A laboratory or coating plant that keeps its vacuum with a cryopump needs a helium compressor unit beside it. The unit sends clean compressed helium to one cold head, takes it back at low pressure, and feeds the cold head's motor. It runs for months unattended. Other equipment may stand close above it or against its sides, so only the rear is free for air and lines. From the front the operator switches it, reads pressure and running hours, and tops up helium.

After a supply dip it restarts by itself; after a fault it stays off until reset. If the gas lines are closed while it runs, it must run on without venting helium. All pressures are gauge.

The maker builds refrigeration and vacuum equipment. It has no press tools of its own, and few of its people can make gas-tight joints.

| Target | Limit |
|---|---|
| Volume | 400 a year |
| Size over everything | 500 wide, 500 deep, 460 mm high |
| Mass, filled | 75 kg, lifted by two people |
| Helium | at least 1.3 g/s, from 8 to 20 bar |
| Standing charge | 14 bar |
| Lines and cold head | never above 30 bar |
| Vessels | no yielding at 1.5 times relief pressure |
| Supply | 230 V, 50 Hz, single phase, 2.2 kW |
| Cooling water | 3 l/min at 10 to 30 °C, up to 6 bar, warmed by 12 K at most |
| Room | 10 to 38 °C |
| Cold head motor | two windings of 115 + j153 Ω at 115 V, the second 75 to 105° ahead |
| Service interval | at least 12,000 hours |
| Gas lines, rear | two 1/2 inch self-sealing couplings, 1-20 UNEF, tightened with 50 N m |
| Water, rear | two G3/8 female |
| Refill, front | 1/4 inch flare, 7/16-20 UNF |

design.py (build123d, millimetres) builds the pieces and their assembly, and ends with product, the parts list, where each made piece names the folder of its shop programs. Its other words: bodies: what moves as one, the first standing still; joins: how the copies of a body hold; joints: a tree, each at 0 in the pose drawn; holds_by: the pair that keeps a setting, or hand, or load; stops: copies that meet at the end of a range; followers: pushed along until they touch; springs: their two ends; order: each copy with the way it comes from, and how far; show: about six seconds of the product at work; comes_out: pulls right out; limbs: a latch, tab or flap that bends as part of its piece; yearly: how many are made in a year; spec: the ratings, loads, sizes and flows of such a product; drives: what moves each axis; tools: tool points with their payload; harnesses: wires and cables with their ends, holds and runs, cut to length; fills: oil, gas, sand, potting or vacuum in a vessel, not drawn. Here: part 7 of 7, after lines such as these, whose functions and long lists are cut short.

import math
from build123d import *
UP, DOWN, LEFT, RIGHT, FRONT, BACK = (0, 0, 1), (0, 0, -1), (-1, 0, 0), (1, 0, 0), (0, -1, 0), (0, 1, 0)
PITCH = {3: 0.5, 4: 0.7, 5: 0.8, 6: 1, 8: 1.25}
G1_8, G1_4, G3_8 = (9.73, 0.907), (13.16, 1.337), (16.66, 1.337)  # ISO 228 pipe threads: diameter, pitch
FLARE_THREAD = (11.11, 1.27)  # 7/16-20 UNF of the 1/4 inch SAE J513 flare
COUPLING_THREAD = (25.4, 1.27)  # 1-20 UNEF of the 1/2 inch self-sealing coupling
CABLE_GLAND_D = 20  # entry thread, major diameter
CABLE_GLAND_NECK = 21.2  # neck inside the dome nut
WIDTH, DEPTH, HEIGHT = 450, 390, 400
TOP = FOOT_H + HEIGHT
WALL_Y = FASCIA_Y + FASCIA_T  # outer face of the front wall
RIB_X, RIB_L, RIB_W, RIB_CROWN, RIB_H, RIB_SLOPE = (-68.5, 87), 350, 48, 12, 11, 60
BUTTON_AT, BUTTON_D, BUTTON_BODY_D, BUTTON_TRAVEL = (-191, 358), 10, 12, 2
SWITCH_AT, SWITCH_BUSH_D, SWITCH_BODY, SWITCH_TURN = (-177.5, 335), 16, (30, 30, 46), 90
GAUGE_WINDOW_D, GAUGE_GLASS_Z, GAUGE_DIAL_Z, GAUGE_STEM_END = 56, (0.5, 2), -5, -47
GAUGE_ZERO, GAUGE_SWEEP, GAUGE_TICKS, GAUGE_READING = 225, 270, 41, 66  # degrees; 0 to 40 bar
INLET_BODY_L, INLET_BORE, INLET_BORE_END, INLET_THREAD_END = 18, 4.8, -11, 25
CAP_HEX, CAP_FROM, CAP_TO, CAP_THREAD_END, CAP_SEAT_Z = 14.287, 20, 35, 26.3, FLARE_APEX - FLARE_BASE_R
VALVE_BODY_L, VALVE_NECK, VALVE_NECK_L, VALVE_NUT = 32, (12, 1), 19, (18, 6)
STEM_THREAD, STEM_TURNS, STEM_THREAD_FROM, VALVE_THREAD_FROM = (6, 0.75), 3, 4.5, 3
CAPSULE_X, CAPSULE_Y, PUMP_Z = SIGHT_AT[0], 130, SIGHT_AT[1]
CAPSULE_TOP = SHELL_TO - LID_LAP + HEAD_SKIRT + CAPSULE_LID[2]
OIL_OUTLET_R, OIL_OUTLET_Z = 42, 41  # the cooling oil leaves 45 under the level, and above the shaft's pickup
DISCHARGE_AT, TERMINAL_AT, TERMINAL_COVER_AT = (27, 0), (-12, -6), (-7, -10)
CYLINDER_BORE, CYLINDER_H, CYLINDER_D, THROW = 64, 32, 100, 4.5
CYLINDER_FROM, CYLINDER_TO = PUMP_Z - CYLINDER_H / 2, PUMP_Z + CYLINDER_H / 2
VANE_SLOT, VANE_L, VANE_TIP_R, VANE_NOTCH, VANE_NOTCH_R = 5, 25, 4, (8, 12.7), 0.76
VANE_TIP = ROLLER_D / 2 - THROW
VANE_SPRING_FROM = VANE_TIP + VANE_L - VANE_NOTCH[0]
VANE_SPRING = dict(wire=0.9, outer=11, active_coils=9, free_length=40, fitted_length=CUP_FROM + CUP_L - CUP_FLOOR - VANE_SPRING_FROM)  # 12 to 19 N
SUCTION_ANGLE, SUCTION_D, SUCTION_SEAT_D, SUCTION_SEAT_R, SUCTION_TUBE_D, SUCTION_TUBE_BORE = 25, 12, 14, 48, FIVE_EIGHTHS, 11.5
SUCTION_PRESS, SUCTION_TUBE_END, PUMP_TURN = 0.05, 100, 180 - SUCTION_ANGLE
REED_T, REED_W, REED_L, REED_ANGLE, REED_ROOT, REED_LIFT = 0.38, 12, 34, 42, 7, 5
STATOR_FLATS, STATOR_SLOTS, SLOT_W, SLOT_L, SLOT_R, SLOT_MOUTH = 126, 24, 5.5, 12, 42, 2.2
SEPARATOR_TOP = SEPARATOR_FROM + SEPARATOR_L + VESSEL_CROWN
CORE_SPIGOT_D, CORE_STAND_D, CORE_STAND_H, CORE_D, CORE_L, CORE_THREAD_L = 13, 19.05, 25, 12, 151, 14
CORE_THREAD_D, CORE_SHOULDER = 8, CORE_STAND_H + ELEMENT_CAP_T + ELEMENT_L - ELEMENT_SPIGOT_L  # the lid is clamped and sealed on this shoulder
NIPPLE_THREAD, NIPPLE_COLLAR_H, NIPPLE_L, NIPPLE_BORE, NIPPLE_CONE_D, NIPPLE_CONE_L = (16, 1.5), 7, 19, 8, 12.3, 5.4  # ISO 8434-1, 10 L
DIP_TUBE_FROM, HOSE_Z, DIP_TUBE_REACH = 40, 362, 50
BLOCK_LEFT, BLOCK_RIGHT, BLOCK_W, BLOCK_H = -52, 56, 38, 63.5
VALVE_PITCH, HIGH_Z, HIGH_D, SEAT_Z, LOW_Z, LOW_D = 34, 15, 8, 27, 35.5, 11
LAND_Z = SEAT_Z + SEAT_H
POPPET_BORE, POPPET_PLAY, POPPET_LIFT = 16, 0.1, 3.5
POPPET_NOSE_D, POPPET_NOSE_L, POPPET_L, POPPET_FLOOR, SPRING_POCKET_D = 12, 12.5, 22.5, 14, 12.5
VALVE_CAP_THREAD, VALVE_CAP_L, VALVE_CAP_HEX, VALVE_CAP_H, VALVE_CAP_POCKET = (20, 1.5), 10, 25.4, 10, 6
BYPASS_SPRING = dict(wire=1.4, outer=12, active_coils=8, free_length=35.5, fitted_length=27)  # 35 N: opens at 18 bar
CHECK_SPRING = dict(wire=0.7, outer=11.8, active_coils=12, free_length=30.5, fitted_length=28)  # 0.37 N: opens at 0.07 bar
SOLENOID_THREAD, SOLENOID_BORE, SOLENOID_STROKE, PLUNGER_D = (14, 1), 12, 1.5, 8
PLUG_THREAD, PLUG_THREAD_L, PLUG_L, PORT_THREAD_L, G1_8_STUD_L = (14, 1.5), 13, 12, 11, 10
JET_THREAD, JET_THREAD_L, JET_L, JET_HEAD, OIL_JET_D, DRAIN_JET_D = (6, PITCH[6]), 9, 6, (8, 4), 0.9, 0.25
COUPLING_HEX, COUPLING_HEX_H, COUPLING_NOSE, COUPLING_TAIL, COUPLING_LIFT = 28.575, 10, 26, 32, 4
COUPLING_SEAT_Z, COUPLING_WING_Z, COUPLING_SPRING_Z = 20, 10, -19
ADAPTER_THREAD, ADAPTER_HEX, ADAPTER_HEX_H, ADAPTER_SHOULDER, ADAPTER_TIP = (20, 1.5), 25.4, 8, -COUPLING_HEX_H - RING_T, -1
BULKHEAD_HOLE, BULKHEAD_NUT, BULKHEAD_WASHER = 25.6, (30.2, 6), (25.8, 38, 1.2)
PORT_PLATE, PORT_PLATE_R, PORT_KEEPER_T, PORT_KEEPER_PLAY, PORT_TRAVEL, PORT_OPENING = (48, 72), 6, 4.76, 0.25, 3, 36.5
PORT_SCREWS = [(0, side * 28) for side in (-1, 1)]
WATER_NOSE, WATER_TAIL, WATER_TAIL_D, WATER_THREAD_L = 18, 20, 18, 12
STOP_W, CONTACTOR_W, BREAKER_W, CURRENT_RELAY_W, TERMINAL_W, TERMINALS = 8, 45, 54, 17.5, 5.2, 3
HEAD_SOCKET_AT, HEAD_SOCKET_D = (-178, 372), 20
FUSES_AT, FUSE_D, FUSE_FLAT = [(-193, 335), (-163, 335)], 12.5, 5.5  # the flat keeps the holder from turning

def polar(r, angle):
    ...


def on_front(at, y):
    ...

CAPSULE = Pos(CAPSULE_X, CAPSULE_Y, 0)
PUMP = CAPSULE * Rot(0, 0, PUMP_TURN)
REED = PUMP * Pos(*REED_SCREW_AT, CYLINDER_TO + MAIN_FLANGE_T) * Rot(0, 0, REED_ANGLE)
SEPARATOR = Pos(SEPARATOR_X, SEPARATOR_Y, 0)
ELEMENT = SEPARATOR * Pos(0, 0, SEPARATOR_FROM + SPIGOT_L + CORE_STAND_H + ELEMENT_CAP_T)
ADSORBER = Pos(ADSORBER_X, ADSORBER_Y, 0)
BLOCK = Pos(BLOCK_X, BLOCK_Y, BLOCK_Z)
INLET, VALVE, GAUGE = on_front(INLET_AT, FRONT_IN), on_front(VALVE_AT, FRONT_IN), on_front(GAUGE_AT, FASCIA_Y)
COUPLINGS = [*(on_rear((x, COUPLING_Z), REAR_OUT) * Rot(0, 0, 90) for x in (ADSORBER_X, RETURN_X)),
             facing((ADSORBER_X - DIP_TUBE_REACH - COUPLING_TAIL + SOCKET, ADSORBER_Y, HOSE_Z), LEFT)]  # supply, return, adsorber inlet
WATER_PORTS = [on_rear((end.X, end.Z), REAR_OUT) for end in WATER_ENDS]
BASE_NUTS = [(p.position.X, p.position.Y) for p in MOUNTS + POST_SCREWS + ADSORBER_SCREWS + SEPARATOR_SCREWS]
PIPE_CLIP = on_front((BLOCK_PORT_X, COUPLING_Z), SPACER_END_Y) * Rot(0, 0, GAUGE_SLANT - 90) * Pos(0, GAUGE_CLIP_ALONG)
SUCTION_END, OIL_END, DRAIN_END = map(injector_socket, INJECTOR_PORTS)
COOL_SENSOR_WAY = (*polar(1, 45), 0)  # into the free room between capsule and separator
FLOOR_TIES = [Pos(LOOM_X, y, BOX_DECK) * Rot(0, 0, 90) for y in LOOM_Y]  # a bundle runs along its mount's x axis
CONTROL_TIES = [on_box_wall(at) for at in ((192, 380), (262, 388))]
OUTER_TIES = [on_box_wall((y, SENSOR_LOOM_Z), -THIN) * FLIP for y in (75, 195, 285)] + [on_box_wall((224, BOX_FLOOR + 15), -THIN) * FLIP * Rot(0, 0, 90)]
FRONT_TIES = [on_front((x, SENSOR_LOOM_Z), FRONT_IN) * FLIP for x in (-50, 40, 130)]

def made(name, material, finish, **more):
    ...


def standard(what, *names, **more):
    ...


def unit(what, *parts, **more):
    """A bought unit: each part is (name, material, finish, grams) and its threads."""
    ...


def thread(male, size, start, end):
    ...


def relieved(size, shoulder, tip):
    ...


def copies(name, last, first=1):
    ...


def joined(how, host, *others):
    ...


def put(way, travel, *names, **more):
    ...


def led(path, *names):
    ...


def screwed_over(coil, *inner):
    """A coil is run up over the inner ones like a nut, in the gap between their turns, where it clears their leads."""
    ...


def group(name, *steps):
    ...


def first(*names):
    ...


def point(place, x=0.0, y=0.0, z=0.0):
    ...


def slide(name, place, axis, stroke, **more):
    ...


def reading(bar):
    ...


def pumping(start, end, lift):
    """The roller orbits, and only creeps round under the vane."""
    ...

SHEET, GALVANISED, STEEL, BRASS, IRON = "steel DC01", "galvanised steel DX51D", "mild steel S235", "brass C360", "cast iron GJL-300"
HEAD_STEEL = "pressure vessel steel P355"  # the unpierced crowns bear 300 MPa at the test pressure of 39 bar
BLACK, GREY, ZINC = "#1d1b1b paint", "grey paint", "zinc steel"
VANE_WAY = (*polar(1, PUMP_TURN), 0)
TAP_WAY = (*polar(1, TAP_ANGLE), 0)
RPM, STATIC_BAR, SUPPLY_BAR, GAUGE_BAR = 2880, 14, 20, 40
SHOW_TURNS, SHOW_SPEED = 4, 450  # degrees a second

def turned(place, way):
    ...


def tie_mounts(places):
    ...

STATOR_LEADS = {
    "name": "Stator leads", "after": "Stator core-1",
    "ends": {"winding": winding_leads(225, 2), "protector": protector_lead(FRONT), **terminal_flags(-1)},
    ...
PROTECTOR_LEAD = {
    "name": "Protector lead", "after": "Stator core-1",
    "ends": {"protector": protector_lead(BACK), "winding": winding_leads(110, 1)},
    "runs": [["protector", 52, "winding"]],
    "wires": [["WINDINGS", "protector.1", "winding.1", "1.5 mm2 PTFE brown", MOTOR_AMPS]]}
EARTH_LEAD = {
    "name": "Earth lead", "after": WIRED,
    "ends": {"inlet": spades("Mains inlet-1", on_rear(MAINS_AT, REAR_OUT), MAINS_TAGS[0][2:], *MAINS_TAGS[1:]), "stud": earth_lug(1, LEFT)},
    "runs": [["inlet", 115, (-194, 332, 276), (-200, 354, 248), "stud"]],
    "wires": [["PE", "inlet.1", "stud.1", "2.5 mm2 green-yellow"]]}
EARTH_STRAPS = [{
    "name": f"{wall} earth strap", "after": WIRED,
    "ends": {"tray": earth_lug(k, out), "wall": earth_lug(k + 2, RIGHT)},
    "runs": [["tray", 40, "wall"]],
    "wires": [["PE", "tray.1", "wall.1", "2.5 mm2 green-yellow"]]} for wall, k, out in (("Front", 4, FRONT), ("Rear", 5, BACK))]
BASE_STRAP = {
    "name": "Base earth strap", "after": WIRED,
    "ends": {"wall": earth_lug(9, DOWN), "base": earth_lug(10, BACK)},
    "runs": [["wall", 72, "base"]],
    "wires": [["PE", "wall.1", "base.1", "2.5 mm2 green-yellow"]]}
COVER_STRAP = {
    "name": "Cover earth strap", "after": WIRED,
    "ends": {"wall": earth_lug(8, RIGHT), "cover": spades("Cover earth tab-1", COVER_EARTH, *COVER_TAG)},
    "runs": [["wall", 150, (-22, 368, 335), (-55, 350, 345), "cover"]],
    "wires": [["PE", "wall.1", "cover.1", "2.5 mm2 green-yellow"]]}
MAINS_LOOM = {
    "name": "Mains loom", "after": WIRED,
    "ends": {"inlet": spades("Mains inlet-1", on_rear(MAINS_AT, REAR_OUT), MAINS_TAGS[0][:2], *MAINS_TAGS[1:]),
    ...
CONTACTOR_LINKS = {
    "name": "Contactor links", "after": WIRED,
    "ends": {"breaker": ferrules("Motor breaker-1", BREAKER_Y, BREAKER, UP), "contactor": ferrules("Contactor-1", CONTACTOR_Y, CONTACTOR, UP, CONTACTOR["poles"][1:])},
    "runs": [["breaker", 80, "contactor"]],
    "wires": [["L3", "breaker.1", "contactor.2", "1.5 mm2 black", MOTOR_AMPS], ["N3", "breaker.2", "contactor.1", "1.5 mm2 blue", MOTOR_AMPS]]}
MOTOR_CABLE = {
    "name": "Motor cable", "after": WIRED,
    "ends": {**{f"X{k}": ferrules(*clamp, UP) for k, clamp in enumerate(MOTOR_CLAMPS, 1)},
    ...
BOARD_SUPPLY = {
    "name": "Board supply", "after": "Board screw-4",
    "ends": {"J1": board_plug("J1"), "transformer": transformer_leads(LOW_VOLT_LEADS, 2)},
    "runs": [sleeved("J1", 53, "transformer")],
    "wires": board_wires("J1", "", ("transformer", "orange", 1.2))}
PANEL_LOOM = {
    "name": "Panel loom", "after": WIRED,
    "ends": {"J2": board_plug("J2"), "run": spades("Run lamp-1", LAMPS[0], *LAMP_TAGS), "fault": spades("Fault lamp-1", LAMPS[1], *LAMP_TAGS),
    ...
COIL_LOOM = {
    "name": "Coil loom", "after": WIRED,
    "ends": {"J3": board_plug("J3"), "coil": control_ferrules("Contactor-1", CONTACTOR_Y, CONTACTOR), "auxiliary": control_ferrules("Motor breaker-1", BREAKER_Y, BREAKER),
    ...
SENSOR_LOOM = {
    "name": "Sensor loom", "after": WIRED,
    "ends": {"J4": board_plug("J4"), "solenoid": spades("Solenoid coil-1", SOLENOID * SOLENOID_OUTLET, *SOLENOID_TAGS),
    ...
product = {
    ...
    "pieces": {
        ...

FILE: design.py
        **made("Hose nipple", STEEL, GREY, threads=[relieved(NIPPLE_THREAD, NIPPLE_COLLAR_H, NIPPLE_L)]),
        **made("Element core", STEEL, "steel", threads=[thread(True, (CORE_THREAD_D, PITCH[CORE_THREAD_D]), CORE_L - CORE_THREAD_L, CORE_L)]),
        **made("Element cap", "aluminium 6061-T6", "aluminium"), **made("Element lid", "aluminium 6061-T6", "aluminium"),
        **unit("glass-fibre coalescing filter element 60 x 28 x 112", ("Filter element", "felt", "white", 70)),  # a bonded mat of glass fibre
        **standard("ISO4032 M8", "Element nut"), **standard("ISO4762 M6x30", "Separator screw"),
        **made("Adsorber shell", STEEL, GREY), **made("Adsorber bottom", HEAD_STEEL, GREY), **made("Adsorber top", HEAD_STEEL, GREY),
        **made("Adsorber foot", STEEL, GREY), **made("Adsorber screen", SHEET, "steel"),
        **made("Dip tube", STEEL, GREY), **made("Supply tube", STEEL, GREY), **made("Bed spring", "spring steel", "steel"),
        **unit("glass-fibre dust filter pad 98 x 10", ("Dust filter", "glass fibre", "white", 11)),
        **unit("activated carbon filter granules, 1.3 litres", ("Carbon filter bed", "activated carbon", "black", 640)),
        **made("Tank shell", STEEL, GREY), **made("Tank head", HEAD_STEEL, GREY), **made("Large stub", STEEL, GREY), **made("Tank neck", STEEL, GREY),
        **made("Standpipe", STEEL, "steel"), **made("Tank saddle", SHEET, GREY),
        **unit("thimble filter mesh 14.5 x 28 with a ferrule for 1/2 inch tube, 100 micron", ("Suction filter mesh", "stainless steel 304", "stainless", 3)),
        **standard("CLINCH M6", "Saddle nut"), **standard("ISO4762 M6x10", "Saddle screw"),

        **made("Valve block", BRASS, "brass", threads=[thread(False, VALVE_CAP_THREAD, (x, 0, BLOCK_H), (x, 0, BLOCK_H - PORT_THREAD_L)) for x in (0, VALVE_PITCH)]),
        **made("Valve cap", BRASS, "brass", threads=[relieved(VALVE_CAP_THREAD, 0, -VALVE_CAP_L)]),
        **made("Valve poppet", "PEEK", "#b8a88a plastic"), **made("Check poppet", "PEEK", "#b8a88a plastic"),
        **made("Bypass spring", "spring steel", "steel"), **made("Check spring", "spring steel", "steel"),
        **made("Block bracket", GALVANISED, ZINC), **made("Equaliser seat", "stainless steel 303", "stainless"),
        **made("Bypass seat", "stainless steel 303", "stainless"), **made("Check seat", "stainless steel 303", "stainless"),
        **unit("shim ring 6 x 12 x 1, steel, DIN 988", ("Bypass shim", SHEET, "steel", 0.7)),
        **unit("flat sealing ring DIN 7603 20 x 24 x 1.5, copper, for M20", ("Sealing ring 20", "copper", "copper", 1.8)),
        **unit("flat sealing ring DIN 7603 14 x 18 x 1.5, copper, for M14", ("Sealing ring 14", "copper", "copper", 1.3)),
        **unit("flat sealing ring DIN 7603 10 x 14 x 1.5, copper, for G1/8", ("Sealing ring 10", "copper", "copper", 1)),
        **unit("cartridge solenoid valve 2/2, open at rest, M14 x 1, 30 bar, 24 V 8 W",
               ("Solenoid valve", "stainless steel 430", "stainless", 55, thread(True, SOLENOID_THREAD, 0, -PORT_THREAD_L)),
               ("Solenoid coil", "PA6-GF30 V0", "black plastic", 95), ("Solenoid plunger", "stainless steel 430", "stainless", 12)),
        **unit("screw plug DIN908 M14x1.5, steel, hexagon socket 6", ("Gallery plug", STEEL, ZINC, 18.3, relieved(PLUG_THREAD, 0, -PLUG_L))),
        **unit("safety relief valve G1/8, sealed at 26 bar", ("Safety valve", "brass", "brass", 50, thread(True, G1_8, 0, -G1_8_STUD_L))),
        **unit("pressure switch G1/8, opens below 1.5 bar, 42 V 4 A", ("Pressure switch", "brass", "brass", 65, thread(True, G1_8, 0, -G1_8_STUD_L))),
        **standard("ISO7380 M5x8", "Bracket screw"), **standard("ISO4762 M5x12", "Block screw"), **standard("ISO7089 M5", "Block washer"),
        **made("Injection block", BRASS, "brass"),
        **unit("thimble filter mesh 9 x 22.5 with a rim, 100 micron", ("Filter mesh", "stainless steel 304", "stainless", 2)),
        **unit("orifice jet M6, bore 0.9", ("Oil jet", "brass", "brass", 2.7, thread(True, JET_THREAD, 0, -JET_L))),
        **unit("orifice jet M6, bore 0.25", ("Drain jet", "brass", "brass", 2.7, thread(True, JET_THREAD, 0, -JET_L))),
        **unit("braze adapter M20 x 1.5 for a self-sealing gas coupling and 1/2 inch tube",
               ("Coupling adapter", "brass", "brass", 58, relieved(ADAPTER_THREAD, ADAPTER_SHOULDER, ADAPTER_TIP))),
        **unit("self-sealing gas coupling 1/2 inch, male half without adapter",
               ("Gas coupling", STEEL, ZINC, 95, thread(True, COUPLING_THREAD, 0, COUPLING_NOSE), thread(False, ADAPTER_THREAD, -COUPLING_HEX_H, 0)),
               ("Coupling poppet", "brass", "brass", 8),
               ("Coupling spring", "stainless steel 304", "stainless", 2), ("Joined coupling spring", "stainless steel 304", "stainless", 2)),
        **unit("flat gasket 16.6 x 21.1 x 1.8 for a 1/2 inch gas coupling", ("Coupling gasket", "rubber CR", "black rubber", 0.3)),
        **made("Port plate", STEEL, ZINC), **standard("ISO7380 M5x10", "Keeper screw"),
        **made("Port keeper", STEEL, ZINC, threads=[thread(False, (5, PITCH[5]), (*at, 0), (*at, PORT_KEEPER_T)) for at in PORT_SCREWS]),
        **unit("toothed lock washer 1 inch, teeth inside, 25.8 x 38 x 1.2", ("Bulkhead washer", "spring steel", ZINC, 4.9)),
        **unit("bulkhead jam nut 1-20 UNEF", ("Bulkhead nut", STEEL, ZINC, 13, thread(False, COUPLING_THREAD, 0, BULKHEAD_NUT[1]))),
        **unit("braided corrugated stainless hose DN8, 60 bar, with 1/2 inch self-sealing female half and M16 x 1.5 cone union",
               ("Metal hose", "stainless steel 304", "stainless", 45), ("Hose coupling", STEEL, ZINC, 85), ("Hose cone", "stainless steel 304", "stainless", 24),
               ("Hose coupling nut", STEEL, ZINC, 58, thread(False, COUPLING_THREAD, 11, COUPLING_NOSE)), ("Hose nut", STEEL, ZINC, 14, thread(False, NIPPLE_THREAD, -8, 1))),

        **made("Electrics tray", GALVANISED, ZINC), **made("Electrics lid", GALVANISED, ZINC), **made("Relay board", "FR4", "green plastic"),
        **standard("STUD M4x10", "Tray stud"), **standard("ISO4032 M4", "Tray nut", "Capsule earth nut"), **standard("ISO7380 M4x8", "Lid screw"),
        **standard("ISO7380 M4x6", "Device rail screw", "Guard screw"), **standard("STANDOFF M3x10", "Standoff"), **standard("ISO7380 M3x6", "Board screw"),
        **standard("ISO4035 M8", "Capacitor nut"), **standard("ISO4762 M4x8", "Transformer screw"), **standard("ISO7380 M3x8", "Mains inlet screw"),
        **unit("nylon cable gland M20 x 1.5, IP68, its seal closed on a cable of 8 mm",
               ("Cable gland", "PA6", "light grey plastic", 6.5, thread(True, (CABLE_GLAND_D, 1.5), 1, -8), thread(True, (CABLE_GLAND_NECK, 1.5), 6.5, 17.8)),
               ("Cable gland seal", "rubber", "black rubber", 2.1), ("Cable gland dome nut", "PA6", "light grey plastic", 4.2, thread(False, (CABLE_GLAND_NECK, 1.5), 7.5, 18)),
               ("Cable gland locknut", "PA6", "light grey plastic", 2, thread(False, (CABLE_GLAND_D, 1.5), -2, -8))),
        **unit("nylon snap bushing for a 20 mm hole, bore 17", ("Cable bushing", "PA6", "black plastic", 1.3)),
        **unit("top-hat DIN rail 35 x 7.5, 156 long", ("Device rail", STEEL, ZINC, 55)),
        **unit("contactor 3-pole 25 A, coil 24 V DC", ("Contactor", "PA6-GF30 V0", "light grey plastic", 254)),
        **unit("motor circuit breaker 2-pole 10 A 400 V, compensated to 60 C, with auxiliary contact", ("Motor breaker", "PA6-GF30 V0", "light grey plastic", 260)),
        **unit("self-powered AC current relay 20 A 250 V for 35 mm rail, contact 40 V 0.1 A closed above 2 A", ("Current relay", "PA6-GF30 V0", "light grey plastic", 70)),
        **unit("rail terminal 2.5 mm2 24 A", ("Rail terminal", "PA6-GF30 V0", "light grey plastic", 7.3)),
        **unit("earth rail terminal 2.5 mm2, green-yellow", ("Earth terminal", "PA6-GF30 V0", "#8fae2b plastic", 10)),
        **unit("toothed lock washer DIN 6797 A 5.3", ("Earth washer", "spring steel", ZINC, 0.2)),
        **unit("self-adhesive cable tie mount 19 x 19", ("Tie mount", "PA6", "white plastic", 0.8)),
        **unit("end stop clip for 35 mm rail", ("End stop", "PA6 V0", "grey plastic", 8)),
        **unit("transformer EI 96, 230 V to 115 V and 18 V, 160 VA, with leads", ("Transformer core", "electrical steel M400-50A", "blackened steel", 2200),
               ("Transformer coil", "copper winding", "#c9a23a plastic", 620)),
        **unit("motor run capacitor 40 uF 450 V, 45 x 94, tags, M8 stud", ("Run capacitor", "PP V0", "white plastic", 175, thread(True, (8, 1.25), -10, 0))),
        # With a winding of 115 + j153 ohm they give the second phase 0.6 A, 85 degrees ahead of the first
        **unit("motor run capacitor 12.5 uF 250 V, 30 x 55, tags, M8 stud", ("Phase capacitor", "PP V0", "white plastic", 48, thread(True, (8, 1.25), -10, 0))),
        **unit("aluminium-housed wirewound resistor 47 ohm 50 W, with silicone leads", ("Phase resistor", "aluminium", "aluminium", 32)),
        **made("Heat sink", "aluminium 6063-T6", "aluminium"), **standard("ISO4762 M3x8", "Resistor screw"), **standard("ISO7380 M4x8", "Sink screw"),
        **unit("IEC appliance inlet C20, 16 A 250 V, screwed, 6.3 mm tabs", ("Mains inlet", "PA6 V0", "black plastic", 22)),
        **unit("round panel socket 20 mm, 4 poles, 250 V 10 A", ("Cold head socket", "zinc", "nickel", 20, thread(True, (HEAD_SOCKET_D, 1), 0, 13)),
               ("Cold head socket nut", "brass", "nickel", 3, thread(False, (HEAD_SOCKET_D, 1), 0, 2.5))),
        **unit("panel fuse holder 5 x 20 with slow fuse 1 A 250 V", ("Fuse holder", "bakelite", "black plastic", 7, thread(True, (FUSE_D, 1), 0, -12)),
               ("Fuse holder nut", "PA6", "black plastic", 0.5, thread(False, (FUSE_D, 1), 0, 3))),
    },

    "bodies": {
        "frame": ["Base-1"], "roller": ["Roller-1"], "vane": ["Vane-1"],
        "shaft": ["Crankshaft-1", "Oil pickup-1", "Rotor core-1", "Rotor cage-1", "Lower weight-1", "Upper weight-1",
                  *copies("Lower weight screw", 3), *copies("Upper weight screw", 3), *copies("Small lock washer", 10, 5)],
        "mains": ["Mains knob-1", "Mains knob screw-1"], "reset": ["Reset button-1"], "pointer": ["Gauge pointer-1"],
        "refill valve": ["Refill stem-1", "Refill knob-1", "Knob set screw-1"], "refill cap": ["Refill cap-1"],
        "bypass": ["Valve poppet-1"], "check": ["Check poppet-1"], "equaliser": ["Solenoid plunger-1"],
        "supply poppet": ["Coupling poppet-1"], "return poppet": ["Coupling poppet-2"],
    },

    "joins": [
        # Spot welds
        *joined("weld", "Base-1", *copies("Base rib", len(RIB_X))), *joined("weld", "Cover-1", "Cover earth tab-1"),
        *joined("weld", "Front wall-1", "Refill keeper-1"),
        # Clinch nuts, studs and standoffs
        *joined("press", "Base-1", *copies("Foot nut", 4), *copies("Base nut", len(BASE_NUTS)), *copies("Handle stud", 10), "Earth stud-10"),
        *joined("press", "Front wall-1", *copies("Cover nut", 4), *copies("Front wall nut", 7), *copies("Tray stud", 2), "Earth stud-6"),
        *joined("press", "Rear wall-1", *copies("Cover nut", 8, 5), *copies("Mains inlet nut", 2), *copies("Guard nut", 3), *copies("Tray stud", 4, 3), *copies("Earth stud", 9, 7)),
        *joined("press", "Electrics tray-1", *copies("Lid nut", 4), *copies("Device rail nut", 2), *copies("Transformer nut", 4),
                *copies("Standoff", 4), *copies("Earth stud", 5)),
        *joined("press", "Block bracket-1", *copies("Bracket nut", 2)),
        *joined("press", "Tank saddle-1", *copies("Saddle nut", 2)), *joined("press", "Tank saddle-2", *copies("Saddle nut", 4, 3)),
        *joined("snap", "Front wall-1", "Run lamp-1", "Fault lamp-1", "Reset switch-1"),
        *joined("snap", "Electrics tray-1", "Cable bushing-1"),
        *joined("glue", "Fascia-1", "Service label-1"), *joined("weld", "Front wall-1", "Sight tube-1"),
        *joined("glue", "Electrics tray-1", *tie_mounts(FLOOR_TIES + CONTROL_TIES + OUTER_TIES)), *joined("glue", "Front wall-1", *tie_mounts(FRONT_TIES)),
        *joined("press", "Valve block-1", "Equaliser seat-1", "Bypass seat-1", "Check seat-1"),
        *joined("press", "Adsorber shell-1", *copies("Dust filter", 2)),  # 2 mm oversize, so that no gas passes beside them; drawn as squeezed
        *joined("clamp", "Device rail-1", *copies("End stop", 2)),
        *([f"Coupling gasket-{k}", f"Gas coupling-{k}", "press"] for k in (1, 2, 3)),
        *joined("crimp", "Metal hose-1", "Hose coupling-1", "Hose cone-1"),
        *joined("crimp", "Standpipe-1", "Suction filter mesh-1"),
        # Shrink and press fits in the capsule
        *joined("press", "Capsule shell-1", "Main bearing-1", "Stator core-1"),
        *joined("press", "Cylinder-1", "Suction tube-1", "Spring cup-1"), *joined("press", "Main bearing-1", "Reed pin-1"),
        *joined("press", "Crankshaft-1", "Rotor core-1", "Oil pickup-1"),
        # TIG welds, gas-tight but for legs, saddles and foot; the terminal is resistance welded, the studs by capacitor discharge
        *joined("weld", "Capsule shell-1", "Capsule bottom-1", "Capsule top-1", "Suction stub-1", "Sight boss-1"),
        *joined("weld", "Capsule bottom-1", *copies("Capsule leg", 3), "Oil tube-1"),
        *joined("weld", "Capsule top-1", "Small stub-1", "Terminal body-1", "Terminal cover stud-1", "Clip stud-1", "Capsule earth stud-1"),
        *joined("weld", "Separator base-1", "Separator shell-1", "Element core-1", "Small stub-3", "Drain stub-1"),
        *joined("weld", "Separator shell-1", "Vessel head-1", "Small stub-2"), *joined("weld", "Vessel head-1", "Hose nipple-1"),
        *joined("weld", "Tank shell-1", *copies("Tank head", 2), "Large stub-1", "Tank neck-1", *copies("Tank saddle", 2)), *joined("weld", "Tank neck-1", "Standpipe-1"),
        *joined("weld", "Adsorber shell-1", "Adsorber top-1", "Adsorber bottom-1", "Supply tube-1"),
        *joined("weld", "Dip tube-1", "Adsorber top-1"), *joined("weld", "Adsorber bottom-1", "Adsorber foot-1"),
        # Combs press each turn down on its flank. Both seams lie open between the turns, one to the inside and one to the outside:
        # they are tried with a 0.1 feeler, laid with filler wire, brazed in one pass through the furnace and looked over
        *joined("braze", "Oil coil-1", "Oil elbow-1", "Gas elbow-4"),
        *joined("braze", "Water coil-1", "Oil coil-1", "Helium coil-1", *copies("Water elbow", 2)),
        *joined("braze", "Helium coil-1", *copies("Gas elbow", 2)),
        # Hard solder: these are silver brazed by torch, with nitrogen flowing inside, and none is soft soldered
        *joined("solder", "Suction collar-1", "Suction stub-1", "Suction tube-1"), *joined("solder", "Oil coil-1", *copies("Cooler post", 3)),
        *joined("solder", "Water pipe-1", "Water elbow-1", "Water port-1"), *joined("solder", "Water pipe-2", "Water elbow-2", "Water port-2"),
        *joined("solder", "Discharge pipe-1", "Small stub-1", "Gas elbow-2", "Thermostat pad-1"),
        *joined("solder", "Cooled gas pipe-1", "Gas elbow-1", "Small stub-3", "Thermostat pad-2"),
        *joined("solder", "Tap pipe-1", "Small stub-2", "Gas elbow-3"), *joined("solder", "Tap riser-1", "Gas elbow-3", "Valve block-1"),
        *joined("solder", "Return pipe-1", "Valve block-1", "Coupling adapter-2"),
        *joined("solder", "Tank pipe-1", "Valve block-1", "Large stub-1"),
        *joined("solder", "Injection block-1", "Tank neck-1", "Suction pipe-1", "Oil return pipe-1", "Drain pipe-1"),
        *joined("solder", "Suction pipe-1", "Suction tube-1"),
        *joined("solder", "Oil tee-1", "Oil tube-1"), *joined("solder", "Oil feed pipe-1", "Oil tee-1", "Gas elbow-4"),
        *joined("solder", "Oil return pipe-1", "Oil elbow-1"), *joined("solder", "Drain pipe-1", "Drain stub-1"),
        *joined("solder", "Refill pipe-1", "Valve block-1", "Refill valve body-1"),
        *joined("solder", "Refill link-1", "Refill inlet-1", "Refill valve body-1"),
        *joined("solder", "Gauge pipe-1", "Valve block-1", "Gauge nipple-1"),
        *joined("solder", "Supply tube-1", "Coupling adapter-1"), *joined("solder", "Dip tube-1", "Coupling adapter-3"),
    ],

    "joints": [
        {"name": "shaft", "type": "hinge", "on": "frame", "moves": "shaft", "at": point(CAPSULE, z=CYLINDER_TO), "axis": UP},
        {"name": "roller", "type": "hinge", "on": "shaft", "moves": "roller", "at": point(PUMP, -THROW, 0, PUMP_Z), "axis": UP},
        slide("vane", point(PUMP, VANE_TIP + VANE_L, 0, PUMP_Z), VANE_WAY, 2 * THROW),
        {"name": "mains", "type": "hinge", "on": "frame", "moves": "mains", "at": point(on_front(SWITCH_AT, WALL_Y)), "axis": BACK,
         "range": [0, SWITCH_TURN], "holds_by": ["Mains knob-1", "Mains switch-1"]},
        slide("reset", point(on_front(BUTTON_AT, WALL_Y)), BACK, BUTTON_TRAVEL),
        {"name": "pointer", "type": "hinge", "on": "frame", "moves": "pointer", "at": point(GAUGE, z=GAUGE_DIAL_Z), "axis": BACK,
         "range": [-GAUGE_READING, GAUGE_SWEEP - GAUGE_READING], "holds_by": "load"},
        {"name": "refill valve", "type": "screw", "on": "frame", "moves": "refill valve", "at": point(VALVE, z=STEM_THREAD_FROM), "axis": FRONT,
         "pitch": STEM_THREAD[1], "range": [0, 360 * STEM_TURNS], "holds_by": ["Packing ring-1", "Refill stem-1"]},
        {"name": "refill cap", "type": "screw", "on": "frame", "moves": "refill cap", "at": point(INLET, z=CAP_FROM), "axis": FRONT,
         "pitch": FLARE_THREAD[1], "range": [0, 2160], "comes_out": True},
        slide("bypass", point(BLOCK, 0, 0, LAND_Z), UP, POPPET_LIFT),
        slide("check", point(BLOCK, VALVE_PITCH, 0, LAND_Z), UP, POPPET_LIFT),
        slide("equaliser", point(BLOCK, -VALVE_PITCH, 0, BLOCK_H), DOWN, SOLENOID_STROKE),
        slide("supply poppet", point(COUPLINGS[0], z=COUPLING_SEAT_Z), FRONT, COUPLING_LIFT),
        slide("return poppet", point(COUPLINGS[1], z=COUPLING_SEAT_Z), FRONT, COUPLING_LIFT),
    ],
    "stops": [
        {"joint": "refill valve", "at": 0, "between": ["Refill stem-1", "Refill valve body-1"]},
        {"joint": "refill valve", "at": 360 * STEM_TURNS, "between": ["Refill stem-1", "Packing washer-1"]},
        {"joint": "refill cap", "at": 0, "between": ["Refill cap-1", "Refill inlet-1"]},
        *({"joint": joint, "at": at, "between": [poppet, stop]} for k, joint, poppet in ((1, "bypass", "Valve poppet-1"), (2, "check", "Check poppet-1"))
          for at, stop in ((0, f"{joint.title()} seat-1"), (POPPET_LIFT, f"Valve cap-{k}"))),
        *({"joint": joint, "at": at, "between": [f"Coupling poppet-{k}", f"{stop}-{k}"]} for k, joint in ((1, "supply poppet"), (2, "return poppet"))
          for at, stop in ((0, "Gas coupling"), (COUPLING_LIFT, "Coupling adapter"))),
        *({"joint": "reset", "at": at, "between": ["Reset button-1", "Reset switch-1"]} for at in (0, BUTTON_TRAVEL)),
        {"joint": "equaliser", "at": 0, "between": ["Solenoid plunger-1", "Solenoid valve-1"]},
        {"joint": "equaliser", "at": SOLENOID_STROKE, "between": ["Solenoid plunger-1", "Equaliser seat-1"]},
        {"joint": "reed", "at": REED_LIFT, "between": ["reed", "Reed stop-1"]},
    ],
    "followers": [{"joint": "vane", "between": ["Vane-1", "Roller-1"], "toward": -1}],
    "limbs": [{"name": "reed", "of": "Discharge reed-1", "box": [[REED_ROOT, -REED_W, -1], [REED_L + REED_W, REED_W, 1]],
               "at": point(REED, REED_ROOT, 0, REED_T), "axis": (*polar(1, PUMP_TURN + REED_ANGLE - 90), 0), "range": [0, REED_LIFT]}],
    "springs": [
        {"copy": "Vane spring-1", "from": ["vane", point(PUMP, VANE_SPRING_FROM, 0, PUMP_Z)],
         "to": ["frame", point(PUMP, VANE_SPRING_FROM + VANE_SPRING["fitted_length"], 0, PUMP_Z)]},
        *({"copy": copy, "from": [body, point(BLOCK, x, 0, LAND_Z + POPPET_FLOOR)], "to": ["frame", point(BLOCK, x, 0, LAND_Z + POPPET_FLOOR + spring["fitted_length"])]}
          for copy, body, x, spring in (("Bypass spring-1", "bypass", 0, BYPASS_SPRING), ("Check spring-1", "check", VALVE_PITCH, CHECK_SPRING))),
        *({"copy": f"Coupling spring-{k + 1}", "from": ["frame", point(COUPLINGS[k], z=COUPLING_SPRING_Z)], "to": [body, point(COUPLINGS[k], z=COUPLING_WING_Z)]}
          for k, body in enumerate(("supply poppet", "return poppet"))),
    ],
    "drives": [
        {"joint": "shaft", "by": ["Stator core-1", "Rotor core-1"], "rated": 5.6, "peak": 14, "speed": 6 * RPM, "brake": False},
        {"joint": "equaliser", "by": ["Solenoid valve-1", "Solenoid plunger-1"], "rated": 15, "peak": 20, "speed": 100, "brake": False},
    ],
    # Each rear coupling carries the hanging end of a gas line
    "tools": [{"on": f"Gas coupling-{k + 1}", "at": point(COUPLINGS[k], z=COUPLING_NOSE), "payload_kg": 3} for k in (0, 1)],

    # Supplies
    #   230 V 50 Hz, 9.5 A: mains inlet, mains switch (both poles), motor breaker 10 A, contactor; 2.5 mm2, behind the breaker 1.5 mm2
    #   115 V, 0.89 A: transformer, behind fuse 1; leaves through a pole of the contactor and fuse 2
    #   24 V DC, 0.7 A: the transformer's 18 V winding, rectified and fused on the relay board
    # Loads and inputs
    #   Capsule motor, 8.9 A (7.7 in normal duty): contactor, current relay, run capacitor and rail terminals; 4 x 1.5 silicone cable through the gland to the glass-sealed terminal
    #   Cold head motor, outside: 115 V, and a second phase through capacitor and resistor, 0.6 A each; 0.75 mm2 to the cold head socket
    #   Hour meter, 230 V: behind the contactor; 1 mm2
    #   Contactor coil, solenoid valve and run lamp, 24 V: the run relay's make contact, 15 s after power or reset; 0.5 mm2
    #   Fault lamp, 24 V: the run relay's break contact; reset switch: starts the delay again; current relay: in series with the holding contact; 0.5 mm2
    #   Pressure switch, both thermostats and the breaker's auxiliary contact: safety chain in series; 0.5 mm2 silicone wires through the bushing
    #   Earth: mains inlet to its own stud in the tray; from further studs to the capsule, the cold head socket, both end walls, the base and the cover
    "harnesses": [STATOR_LEADS, PROTECTOR_LEAD, EARTH_LEAD, *EARTH_STRAPS, BASE_STRAP, COVER_STRAP,
                  MAINS_LOOM, CONTACTOR_LINKS, MOTOR_CABLE, BOARD_SUPPLY, PANEL_LOOM, COIL_LOOM, SENSOR_LOOM],

    "order": [
        first("Base-1"), put(DOWN, 10, *copies("Base rib", len(RIB_X))), put(UP, 40, *copies("Foot nut", 4)), put(DOWN, 10, *copies("Base nut", len(BASE_NUTS))),
        put(BACK, 25, *copies("Handle stud", 5)), put(FRONT, 25, *copies("Handle stud", 10, 6)), put(DOWN, 20, "Earth stud-10"), put(UP, 25, "Earth washer-10"),
        put(DOWN, 20, *copies("Rubber foot", 4), *copies("Foot washer", 4)), put(DOWN, 30, *copies("Foot screw", 4)),

        group("shaft", first("Crankshaft-1"), put(DOWN, 25, "Oil pickup-1")),
        group("rotor", first("Rotor core-1", "Rotor cage-1"), put(DOWN, 10, "Lower weight-1"),
              put(DOWN, 20, *copies("Small lock washer", 7, 5)), put(DOWN, 40, *copies("Lower weight screw", 3)),
              put(UP, 10, "Upper weight-1"), put(UP, 10, *copies("Small lock washer", 10, 8)), put(UP, 20, *copies("Upper weight screw", 3))),
        # The cylinder is shifted to the sealing gap and held by the setting screws; the lower bearing is centred on the turning shaft and then clamped
        group("pump", first("Main bearing-1"), put(UP, 50, "Reed pin-1"), put(DOWN, 170, "@shaft"), put(DOWN, 70, "Roller-1"), put(DOWN, 70, "Cylinder-1"),
              put(DOWN, 80, *copies("Setting screw", 2)), put(DOWN, 70, "Vane-1"), put(DOWN, 40, "Lower bearing-1"),
              put(DOWN, 30, *copies("Pump lock washer", 5)), put(DOWN, 85, *copies("Pump screw", 5)),
              put(UP, 160, "Discharge reed-1"), put(UP, 160, "Reed stop-1"), put(UP, 160, "Small lock washer-1"), put(UP, 160, "Reed screw-1"),
              put(VANE_WAY, 30, "Vane spring-1"), put(VANE_WAY, 25, "Spring cup-1"),
              put(UP, 160, "Muffler-1"), put(UP, 160, *copies("Small lock washer", 4, 2)), put(UP, 160, *copies("Muffler screw", 3)), put(UP, 140, "@rotor")),
        group("bottom head", first("Capsule bottom-1"), put(DOWN, 30, *copies("Capsule leg", 3)), put(RIGHT, 30, "Oil tube-1"), put(UP, 15, "Oil tee-1")),
        group("top head", first("Capsule top-1"), put(UP, 10, "Small stub-1"), put(UP, 10, "Terminal cover stud-1", "Clip stud-1", "Capsule earth stud-1"),
              put(DOWN, 60, "Terminal body-1", "Terminal seals-1", *copies("Terminal pin", 3))),
        # The pump is lowered into the hot shell by a fixture that turns its suction port to the stub
        group("capsule", first("Capsule shell-1"), put(LEFT, 10, "Suction stub-1"), put(FRONT, 10, "Sight boss-1"),
              put(DOWN, 20, "@bottom head"), put(UP, 295, "@pump"), put(LEFT, 45, "Suction tube-1"), put(LEFT, 25, "Suction collar-1"),
              put(UP, 205, "Stator core-1", "Stator winding-1", *copies("Slot liner", STATOR_SLOTS), "Motor protector-1"), put(UP, 20, "@top head"),
              put(DOWN, 20, *copies("Rubber mount", 3)), put(DOWN, 40, *copies("Mount sleeve", 3))),

        # Tank, separator, cooler and valve block get their pipes on the bench; the joints that are left lie 65 or more above the base
        group("standpipe", first("Standpipe-1"), put(UP, 15, "Suction filter mesh-1")),
        *(group(f"saddle {k}", first(f"Tank saddle-{k}"), put(UP, 10, *copies("Saddle nut", 2 * k, 2 * k - 1))) for k in (1, 2)),
        group("tank", first("Tank shell-1"), put(BACK, 200, "@standpipe"), put(UP, 20, "Tank neck-1"), put(UP, 10, "Large stub-1"),
              put(FRONT, 15, "Tank head-1"), put(BACK, 15, "Tank head-2"), put(DOWN, 20, "@saddle 1"), put(DOWN, 20, "@saddle 2"),
              put(UP, 15, "Injection block-1"), put(FRONT, 15, "Suction pipe-1"), put(FRONT, 15, "Oil return pipe-1")),
        put(UP, 80, "@tank"), put(DOWN, 20, *copies("Saddle screw", 4)),
        led([[12, 0, 0], [0, 0, 210]], "@capsule"), led([[0, 0, 5], [0, -6, 0], [0, 0, 340]], *copies("Mount washer", 3)), put(UP, 380, *copies("Mount bolt", 3)),

        # The separator is welded shut and pressure tested before any pipe is brazed to it
        group("separator shell", first("Separator shell-1"), put(TAP_WAY, 10, "Small stub-2"), put(UP, 20, "Vessel head-1"), put(UP, 10, "Hose nipple-1")),
        group("separator", first("Separator base-1"), put(UP, 10, "Element core-1"), put(FRONT, 10, "Small stub-3"), put(BACK, 10, "Drain stub-1"),
              put(UP, 140, "Element cap-1"), put(UP, 140, "Filter element-1"), put(UP, 20, "Element lid-1"), put(UP, 20, "Element nut-1"), put(UP, 170, "@separator shell"),
              put(FRONT, 15, "Cooled gas pipe-1"), put(COOL_SENSOR_WAY, 15, "Thermostat pad-2"), put(BACK, 15, "Drain pipe-1"),
              put(TAP_WAY, 20, "Tap pipe-1"), put(TAP_WAY, 15, "Gas elbow-3"), put(RIGHT, 10, "Sealing ring 10-2"), put(RIGHT, 20, "Safety valve-2")),
        led([[0, 7, 0], [2, 0, 0], [0, 0, 380]], "@separator"), put(UP, 250, *copies("Separator screw", 4)),

        group("coils", first("Oil coil-1"), screwed_over("Water coil-1", "Oil coil-1"), screwed_over("Helium coil-1", "Oil coil-1", "Water coil-1"),
              put(RIGHT, 15, "Water elbow-1", "Gas elbow-4"), put(LEFT, 15, "Water elbow-2", "Oil elbow-1"), put(BACK, 15, *copies("Gas elbow", 2))),
        group("cooler", first("@coils"), put(DOWN, 190, *copies("Cooler post", 3))),
        put(UP, 385, "@cooler"), led([[0, 0, 50], [0, 200, 0]], "Post screw-1"), led([[0, 0, 20], [0, -55, 0], [0, 0, 25], [0, -60, 0]], *copies("Post screw", 3, 2)),
        put(UP, 280, "Oil feed pipe-1"),

        group("gauge line", first("Gauge pipe-1"), put(FRONT, 15, "Gauge union nut-1"), put(FRONT, 45, "Gauge nipple-1")),
        group("refill line", first("Refill valve body-1"), put(DOWN, 15, "Refill link-1"), put(UP, 15, "Refill inlet-1"), put(BACK, 15, "Refill pipe-1")),
        group("bracket", first("Block bracket-1"), put(FRONT, 10, *copies("Bracket nut", 2))),
        # The seats are pressed in after brazing, with the block's underside on the table of the press
        group("valves", first("Valve block-1"), put(DOWN, 15, "Tap riser-1"), put(BACK, 15, "Tank pipe-1"), put(BACK, 15, "Return pipe-1"), put(BACK, 15, "Coupling adapter-2"),
              put(FRONT, 15, "@gauge line"), put(FRONT, 15, "@refill line"),
              put(UP, 50, "Equaliser seat-1", "Bypass seat-1", "Check seat-1"), put(UP, 50, "Valve poppet-1", "Check poppet-1"), put(UP, 40, "Bypass spring-1", "Check spring-1"),
              put(UP, 20, "Bypass shim-1", "Sealing ring 20-1", "Sealing ring 20-2", "Sealing ring 14-1"), put(UP, 30, *copies("Valve cap", 2)),
              put(UP, 50, "Solenoid valve-1", "Solenoid coil-1", "Solenoid plunger-1"), put(RIGHT, 10, "Sealing ring 14-2"), put(RIGHT, 25, "Gallery plug-1"),
              put(LEFT, 10, "Sealing ring 10-1"), put(LEFT, 20, "Safety valve-1"), put(FRONT, 10, "Sealing ring 10-3"), put(FRONT, 12, "Pressure switch-1"),
              put(BACK, 25, "Sealing ring 20-5"), put(BACK, 40, "Gas coupling-2", "Coupling poppet-2", "Coupling spring-2"),
              put(FRONT, 90, "Clip spacer-1"), put(turned(PIPE_CLIP, LEFT), 25, "Pipe clip-1", "Pipe clip liner-1"), put(FRONT, 20, "Pipe clip screw-1"),
              put(DOWN, 20, "@bracket"), put(DOWN, 10, *copies("Block washer", 2)), put(DOWN, 25, *copies("Block screw", 2))),
        put(UP, 240, "@valves"), put(BACK, 160, *copies("Water pipe", 2)), put(BACK, 30, *copies("Water port", 2)),
        group("discharge line", first("Discharge pipe-1"), put(FRONT, 15, "Thermostat pad-1")), put(UP, 190, "@discharge line"),

        put(LEFT, 45, "Oil jet-1", "Drain jet-1"), put(LEFT, 40, *copies("Filter mesh", 2)),
        put(LEFT, 15, *copies("Sealing ring 14", 4, 3)), put(LEFT, 25, *copies("Gallery plug", 3, 2)), put(RIGHT, 30, "Oil valve core-1"), put(RIGHT, 25, "Oil cap-1"),
        put(FRONT, 15, "Sealing ring 20-3"), put(FRONT, 25, "Sight plug-1", "Sight glass-1"),
        led([[0, -30, 0], [0, 0, -15], [0, -140, 0]], "Hot thermostat-1", "Hot thermostat cap-1", "Hot thermostat bracket-1", "Hot thermostat tabs-1"),
        put(FRONT, 30, *copies("Thermostat screw", 2)),
        put(COOL_SENSOR_WAY, 15, "Cool thermostat-1", "Cool thermostat cap-1", "Cool thermostat bracket-1", "Cool thermostat tabs-1"),
        put(COOL_SENSOR_WAY, 30, *copies("Thermostat screw", 4, 3)),

        group("adsorber", first("Adsorber top-1"), put(UP, 300, "Dip tube-1"), put(DOWN, 270, "Adsorber shell-1"), put(BACK, 15, "Supply tube-1"),
              put(BACK, 15, "Coupling adapter-1"), put(LEFT, 15, "Coupling adapter-3"),
              put(DOWN, 270, "Bed spring-1"), put(DOWN, 240, "Adsorber screen-2"), put(DOWN, 240, "Dust filter-2"),
              put(DOWN, 230, "Carbon filter bed-1"),
              put(DOWN, 40, "Dust filter-1"), put(DOWN, 30, "Adsorber screen-1"),
              put(DOWN, 25, "Adsorber bottom-1"), put(DOWN, 10, "Adsorber foot-1"), put(BACK, 25, "Sealing ring 20-4"), put(LEFT, 25, "Sealing ring 20-6"),
              put(BACK, 40, "Gas coupling-1", "Coupling poppet-1", "Coupling spring-1"), put(LEFT, 40, "Gas coupling-3", "Coupling poppet-3", "Joined coupling spring-1"),
              put(LEFT, 10, "Coupling gasket-3"), put(LEFT, 25, "Hose coupling-1", "Hose coupling nut-1", "Metal hose-1", "Hose cone-1", "Hose nut-1")),
        put(UP, 380, "@adsorber"), put(BACK, 10, *copies("Coupling gasket", 2)),

        group("front", first("Front wall-1"), put(BACK, 30, "Sight tube-1", "Refill keeper-1"), put(RIGHT, 10, *copies("Cover nut", 2)), put(LEFT, 10, *copies("Cover nut", 4, 3)),
              put(BACK, 30, *copies("Front wall nut", 7), *tie_mounts(FRONT_TIES)), put(FRONT, 20, *copies("Tray stud", 2), "Earth stud-6"), put(BACK, 25, "Earth washer-6"),
              put(FRONT, 10, "Fascia-1"), put(FRONT, 15, *copies("Fascia screw", 4)),
              put(FRONT, 65, "Hour meter case-1", "Hour meter face-1", "Hour meter drums-1"), put(BACK, 60, "Hour meter clamp-1"),
              put(FRONT, 40, "Run lamp-1", "Run lamp lens-1"), put(FRONT, 40, "Fault lamp-1", "Fault lamp lens-1"), put(FRONT, 40, "Reset switch-1", "Reset button-1"),
              put(BACK, 60, "Mains switch-1"), put(FRONT, 15, "Mains switch nut-1"), put(FRONT, 30, "Mains knob-1", "Mains knob screw-1")),
        put(FRONT, 80, "@front"), put(FRONT, 20, "Handle rail-1"), led([[0, -8, 0], [0, 0, -20]], *copies("Handle nut", 5)),
        put(FRONT, 30, "Inlet washer-1", "Valve panel nut-1"), put(FRONT, 30, "Inlet nut-1"), put(FRONT, 20, "Refill cap-1"),
        put(FRONT, 45, "Refill stem-1"), put(FRONT, 30, "Packing washer-1"), put(FRONT, 30, "Packing ring-1"), put(FRONT, 35, "Gland nut-1"),
        put(FRONT, 20, "Refill knob-1"), put(DOWN, 20, "Knob set screw-1"), put(FRONT, 60, "Gauge washer-1"),
        put(FRONT, 60, "Gauge case-1", "Gauge window-1", "Gauge dial-1", "Gauge stem-1", "Gauge pointer-1"), put(FRONT, 20, *copies("Gauge screw", 3)),

        group("electrics", first("Electrics tray-1"), put(DOWN, 10, *copies("Lid nut", 2), *copies("Transformer nut", 4)),
              put(DOWN, 20, *copies("Earth stud", 3)),
              put(RIGHT, 20, *copies("Lid nut", 4, 3), *copies("Device rail nut", 2), *copies("Standoff", 4), *copies("Earth stud", 5, 4)), put(LEFT, 110, *copies("Earth washer", 5, 4)),
              put(UP, 175, *tie_mounts(FLOOR_TIES)), put(LEFT, 110, *tie_mounts(CONTROL_TIES)), put(RIGHT, 25, *tie_mounts(OUTER_TIES)),
              put(RIGHT, 15, "Cable gland-1", "Cable gland seal-1", "Cable gland dome nut-1"), put(LEFT, 120, "Cable gland locknut-1"),
              led([[0, 0, 8], [0, 10, 0], [0, 0, 17], [-110, 0, 0]], "Transformer core-1", "Transformer coil-1"), put(UP, 95, *copies("Transformer screw", 4)),
              put(LEFT, 120, "Device rail-1"), put(LEFT, 120, *copies("Device rail screw", 2)),
              put(BACK, 160, "End stop-1"), put(BACK, 150, "Contactor-1"), put(BACK, 110, "Motor breaker-1"), put(BACK, 60, "Current relay-1"),
              *(put(BACK, 60, name) for name in (*copies("Rail terminal", TERMINALS - 1), "Earth terminal-1")), put(BACK, 40, "End stop-2"), put(RIGHT, 15, "Cable bushing-1"),
              put(LEFT, 110, "Relay board-1"), put(LEFT, 110, *copies("Board screw", 4)),
              put(UP, 190, "Run capacitor-1"), put(DOWN, 15, "Capacitor nut-1"), put(LEFT, 125, "Phase capacitor-1"), put(RIGHT, 25, "Capacitor nut-2"),
              put(UP, 25, *copies("Earth washer", 3))),
        put(BACK, 80, "@electrics"), led([[0, 30, 0], [-70, 0, 0]], "Tray nut-1"), led([[0, 30, 0], [0, 0, 60]], "Tray nut-2"),

        group("heat sink", first("Heat sink-1"), put(FRONT, 10, "Phase resistor-1"), put(FRONT, 25, *copies("Resistor screw", 2))),
        group("rear", first("Rear wall-1"), put(RIGHT, 10, *copies("Cover nut", 6, 5)), put(LEFT, 10, *copies("Cover nut", 8, 7)),
              put(FRONT, 10, *copies("Mains inlet nut", 2), *copies("Guard nut", 3)), put(BACK, 20, *copies("Tray stud", 4, 3), *copies("Earth stud", 9, 7)), put(FRONT, 25, *copies("Earth washer", 9, 7)),
              put(BACK, 45, "Mains inlet-1", *copies("Fuse holder", 2)), put(BACK, 15, *copies("Mains inlet screw", 2)),
              put(FRONT, 40, "Cold head socket-1", *copies("Fuse holder nut", 2)), put(BACK, 20, "Cold head socket nut-1"),
              put(BACK, 30, "@heat sink"), put(FRONT, 20, *copies("Sink screw", 4)),
              put(BACK, 45, "Heat sink guard-1"), put(BACK, 15, *copies("Guard screw", 3)),
              put(BACK, 10, *copies("Port plate", 4)), put(FRONT, 30, *copies("Port keeper", 4)), put(BACK, 20, *copies("Keeper screw", 8))),
        # The keepers' screws are tightened from outside, after the bulkhead nuts
        put(BACK, 70, "@rear"), put(BACK, 35, *copies("Bulkhead washer", 4)), put(BACK, 35, *copies("Bulkhead nut", 4), *copies("Bracket screw", 2)),
        *(led([[0, 0, 50], [90, 0, 0]], *copies(name, 2)) for name in ("Adsorber washer", "Adsorber screw")),
        led([[0, -30, 0], [-70, 0, 0]], "Tray nut-3"), led([[0, -30, 0], [0, 0, 60]], "Tray nut-4"),
        put(BACK, 20, "Handle rail-2"), led([[0, 10, 0], [0, 0, -20]], *copies("Handle nut", 10, 6)),

        put(UP, 20, "Cable clip-1", "Cable clip liner-1"), put(UP, 20, "Small lock washer-11"), put(UP, 20, "Clip nut-1", "Capsule earth nut-1"),
        led([[0, 0, 20], [-15, -20, 0], [0, 0, 30], [-100, 0, 0]], *copies("Earth nut", 3)),
        put(LEFT, 120, *copies("Earth nut", 5, 4)), led([[0, 30, 0], [-80, 0, 0]], "Earth nut-6"), led([[0, -30, 0], [-80, 0, 0]], "Earth nut-7"),
        led([[0, -20, 0], [0, 0, 100]], "Earth nut-8"), led([[0, -25, 0], [230, 0, 0]], "Earth nut-9"), led([[0, 0, 45], [0, 10, 0], [230, 0, 0]], "Earth nut-10"),
        put(UP, 70, "Terminal cover-1"), put(UP, 40, "Terminal cover nut-1"),
        put(UP, 180, "Electrics lid-1"), put(UP, 20, *copies("Lid screw", 2)), put(LEFT, 20, *copies("Lid screw", 4, 3)),
        group("cover", first("Cover-1"), put(DOWN, 420, "Cover earth tab-1")),
        put(UP, 420, "@cover"), put(LEFT, 15, *copies("Cover screw", 2), *copies("Cover screw", 6, 5)),
        put(RIGHT, 15, *copies("Cover screw", 4, 3), *copies("Cover screw", 8, 7)), put(FRONT, 10, "Service label-1"),
    ],

    "show": [
        {"move": {"refill cap": 1440}, "seconds": 0.6},
        {"move": {"refill valve": 720, "pointer": reading(STATIC_BAR)}, "seconds": 0.9},
        {"move": {"refill valve": 0}, "seconds": 0.5},
        {"move": {"refill cap": 0}, "seconds": 0.4},
        {"move": {"mains": SWITCH_TURN, "equaliser": SOLENOID_STROKE}, "seconds": 0.6},
        *(pumping(360 * k + start, 360 * k + end, lift) for k in range(SHOW_TURNS) for start, end, lift in ((0, 90, REED_LIFT), (90, 180, 0), (180, 360, 0))),
    ],

    "fills": [{"in": "Capsule shell-1", "of": "mineral oil", "litres": 0.44},  # up to the middle of the sight glass; 0.31 of it lie above the outlet
              {"in": "Oil coil-1", "of": "mineral oil", "litres": 0.29}, {"in": "Oil feed pipe-1", "of": "mineral oil", "litres": 0.02},
              {"in": "Separator shell-1", "of": "mineral oil", "litres": 0.1},  # held in the wet element and under it
              {"in": "Tank shell-1", "of": "mineral oil", "litres": 0.06}],  # up to the bleed hole

    "spec": {
        "size": [WIDTH + 3, 459, TOP],  # over screw heads, knobs and the heat sink's guard
        "grams": 65000,
        "volts": 230, "watts": 2000, "rpm": RPM, "bar": SUPPLY_BAR, "range_c": [10, 38], "meets": ["helium", "oil", "water"],
        "wetted": ["Capsule shell-1", "Cylinder-1", "Helium coil-1", "Separator shell-1", "Adsorber shell-1", "Tank shell-1", "Valve block-1"],
        "mates": [["Water port-1", "G3/8"], ["Water port-2", "G3/8"], ["Refill inlet-1", "7/16-20 UNF"], ["Gas coupling-1", "1-20 UNEF"], ["Gas coupling-2", "1-20 UNEF"]],
        "loads": [*({"in": f"{vessel} shell-1", "bar": 26} for vessel in ("Capsule", "Separator", "Adsorber", "Tank")), {"joint": "shaft", "newton_metres": 14}],
        "flows": [
            {"of": "water", "bar": 6, "in": point(WATER_PORTS[0], z=WATER_NOSE - 2), "out": point(WATER_PORTS[1], z=WATER_NOSE - 2), "bore": 10},
            {"of": "helium", "bar": SUPPLY_BAR, "in": point(INLET, z=INLET_THREAD_END), "out": point(VALVE, z=-VALVE_BODY_L),
             "open": {"refill valve": 360 * STEM_TURNS}, "shut": {"refill valve": 0}, "bore": 0.6},
            {"of": "helium", "bar": 8, "in": point(COUPLINGS[1], z=-COUPLING_TAIL), "out": point(CAPSULE, -SUCTION_SEAT_R, 0, PUMP_Z),
             "open": {"check": POPPET_LIFT}, "shut": {"check": 0}, "bore": 1.5},
            {"of": "helium", "bar": SUPPLY_BAR, "in": point(CAPSULE, *DISCHARGE_AT, CAPSULE_TOP), "out": point(ELEMENT), "bore": 7},
            {"of": "helium", "bar": SUPPLY_BAR, "in": point(SEPARATOR, z=SEPARATOR_TOP), "out": point(ADSORBER, z=DIP_TUBE_FROM + 2), "bore": 1.5},
            {"of": "oil", "bar": SUPPLY_BAR, "in": point(CAPSULE, OIL_OUTLET_R, 0, OIL_OUTLET_Z), "out": list(OIL_END), "bore": 4},
        ],
    },
}
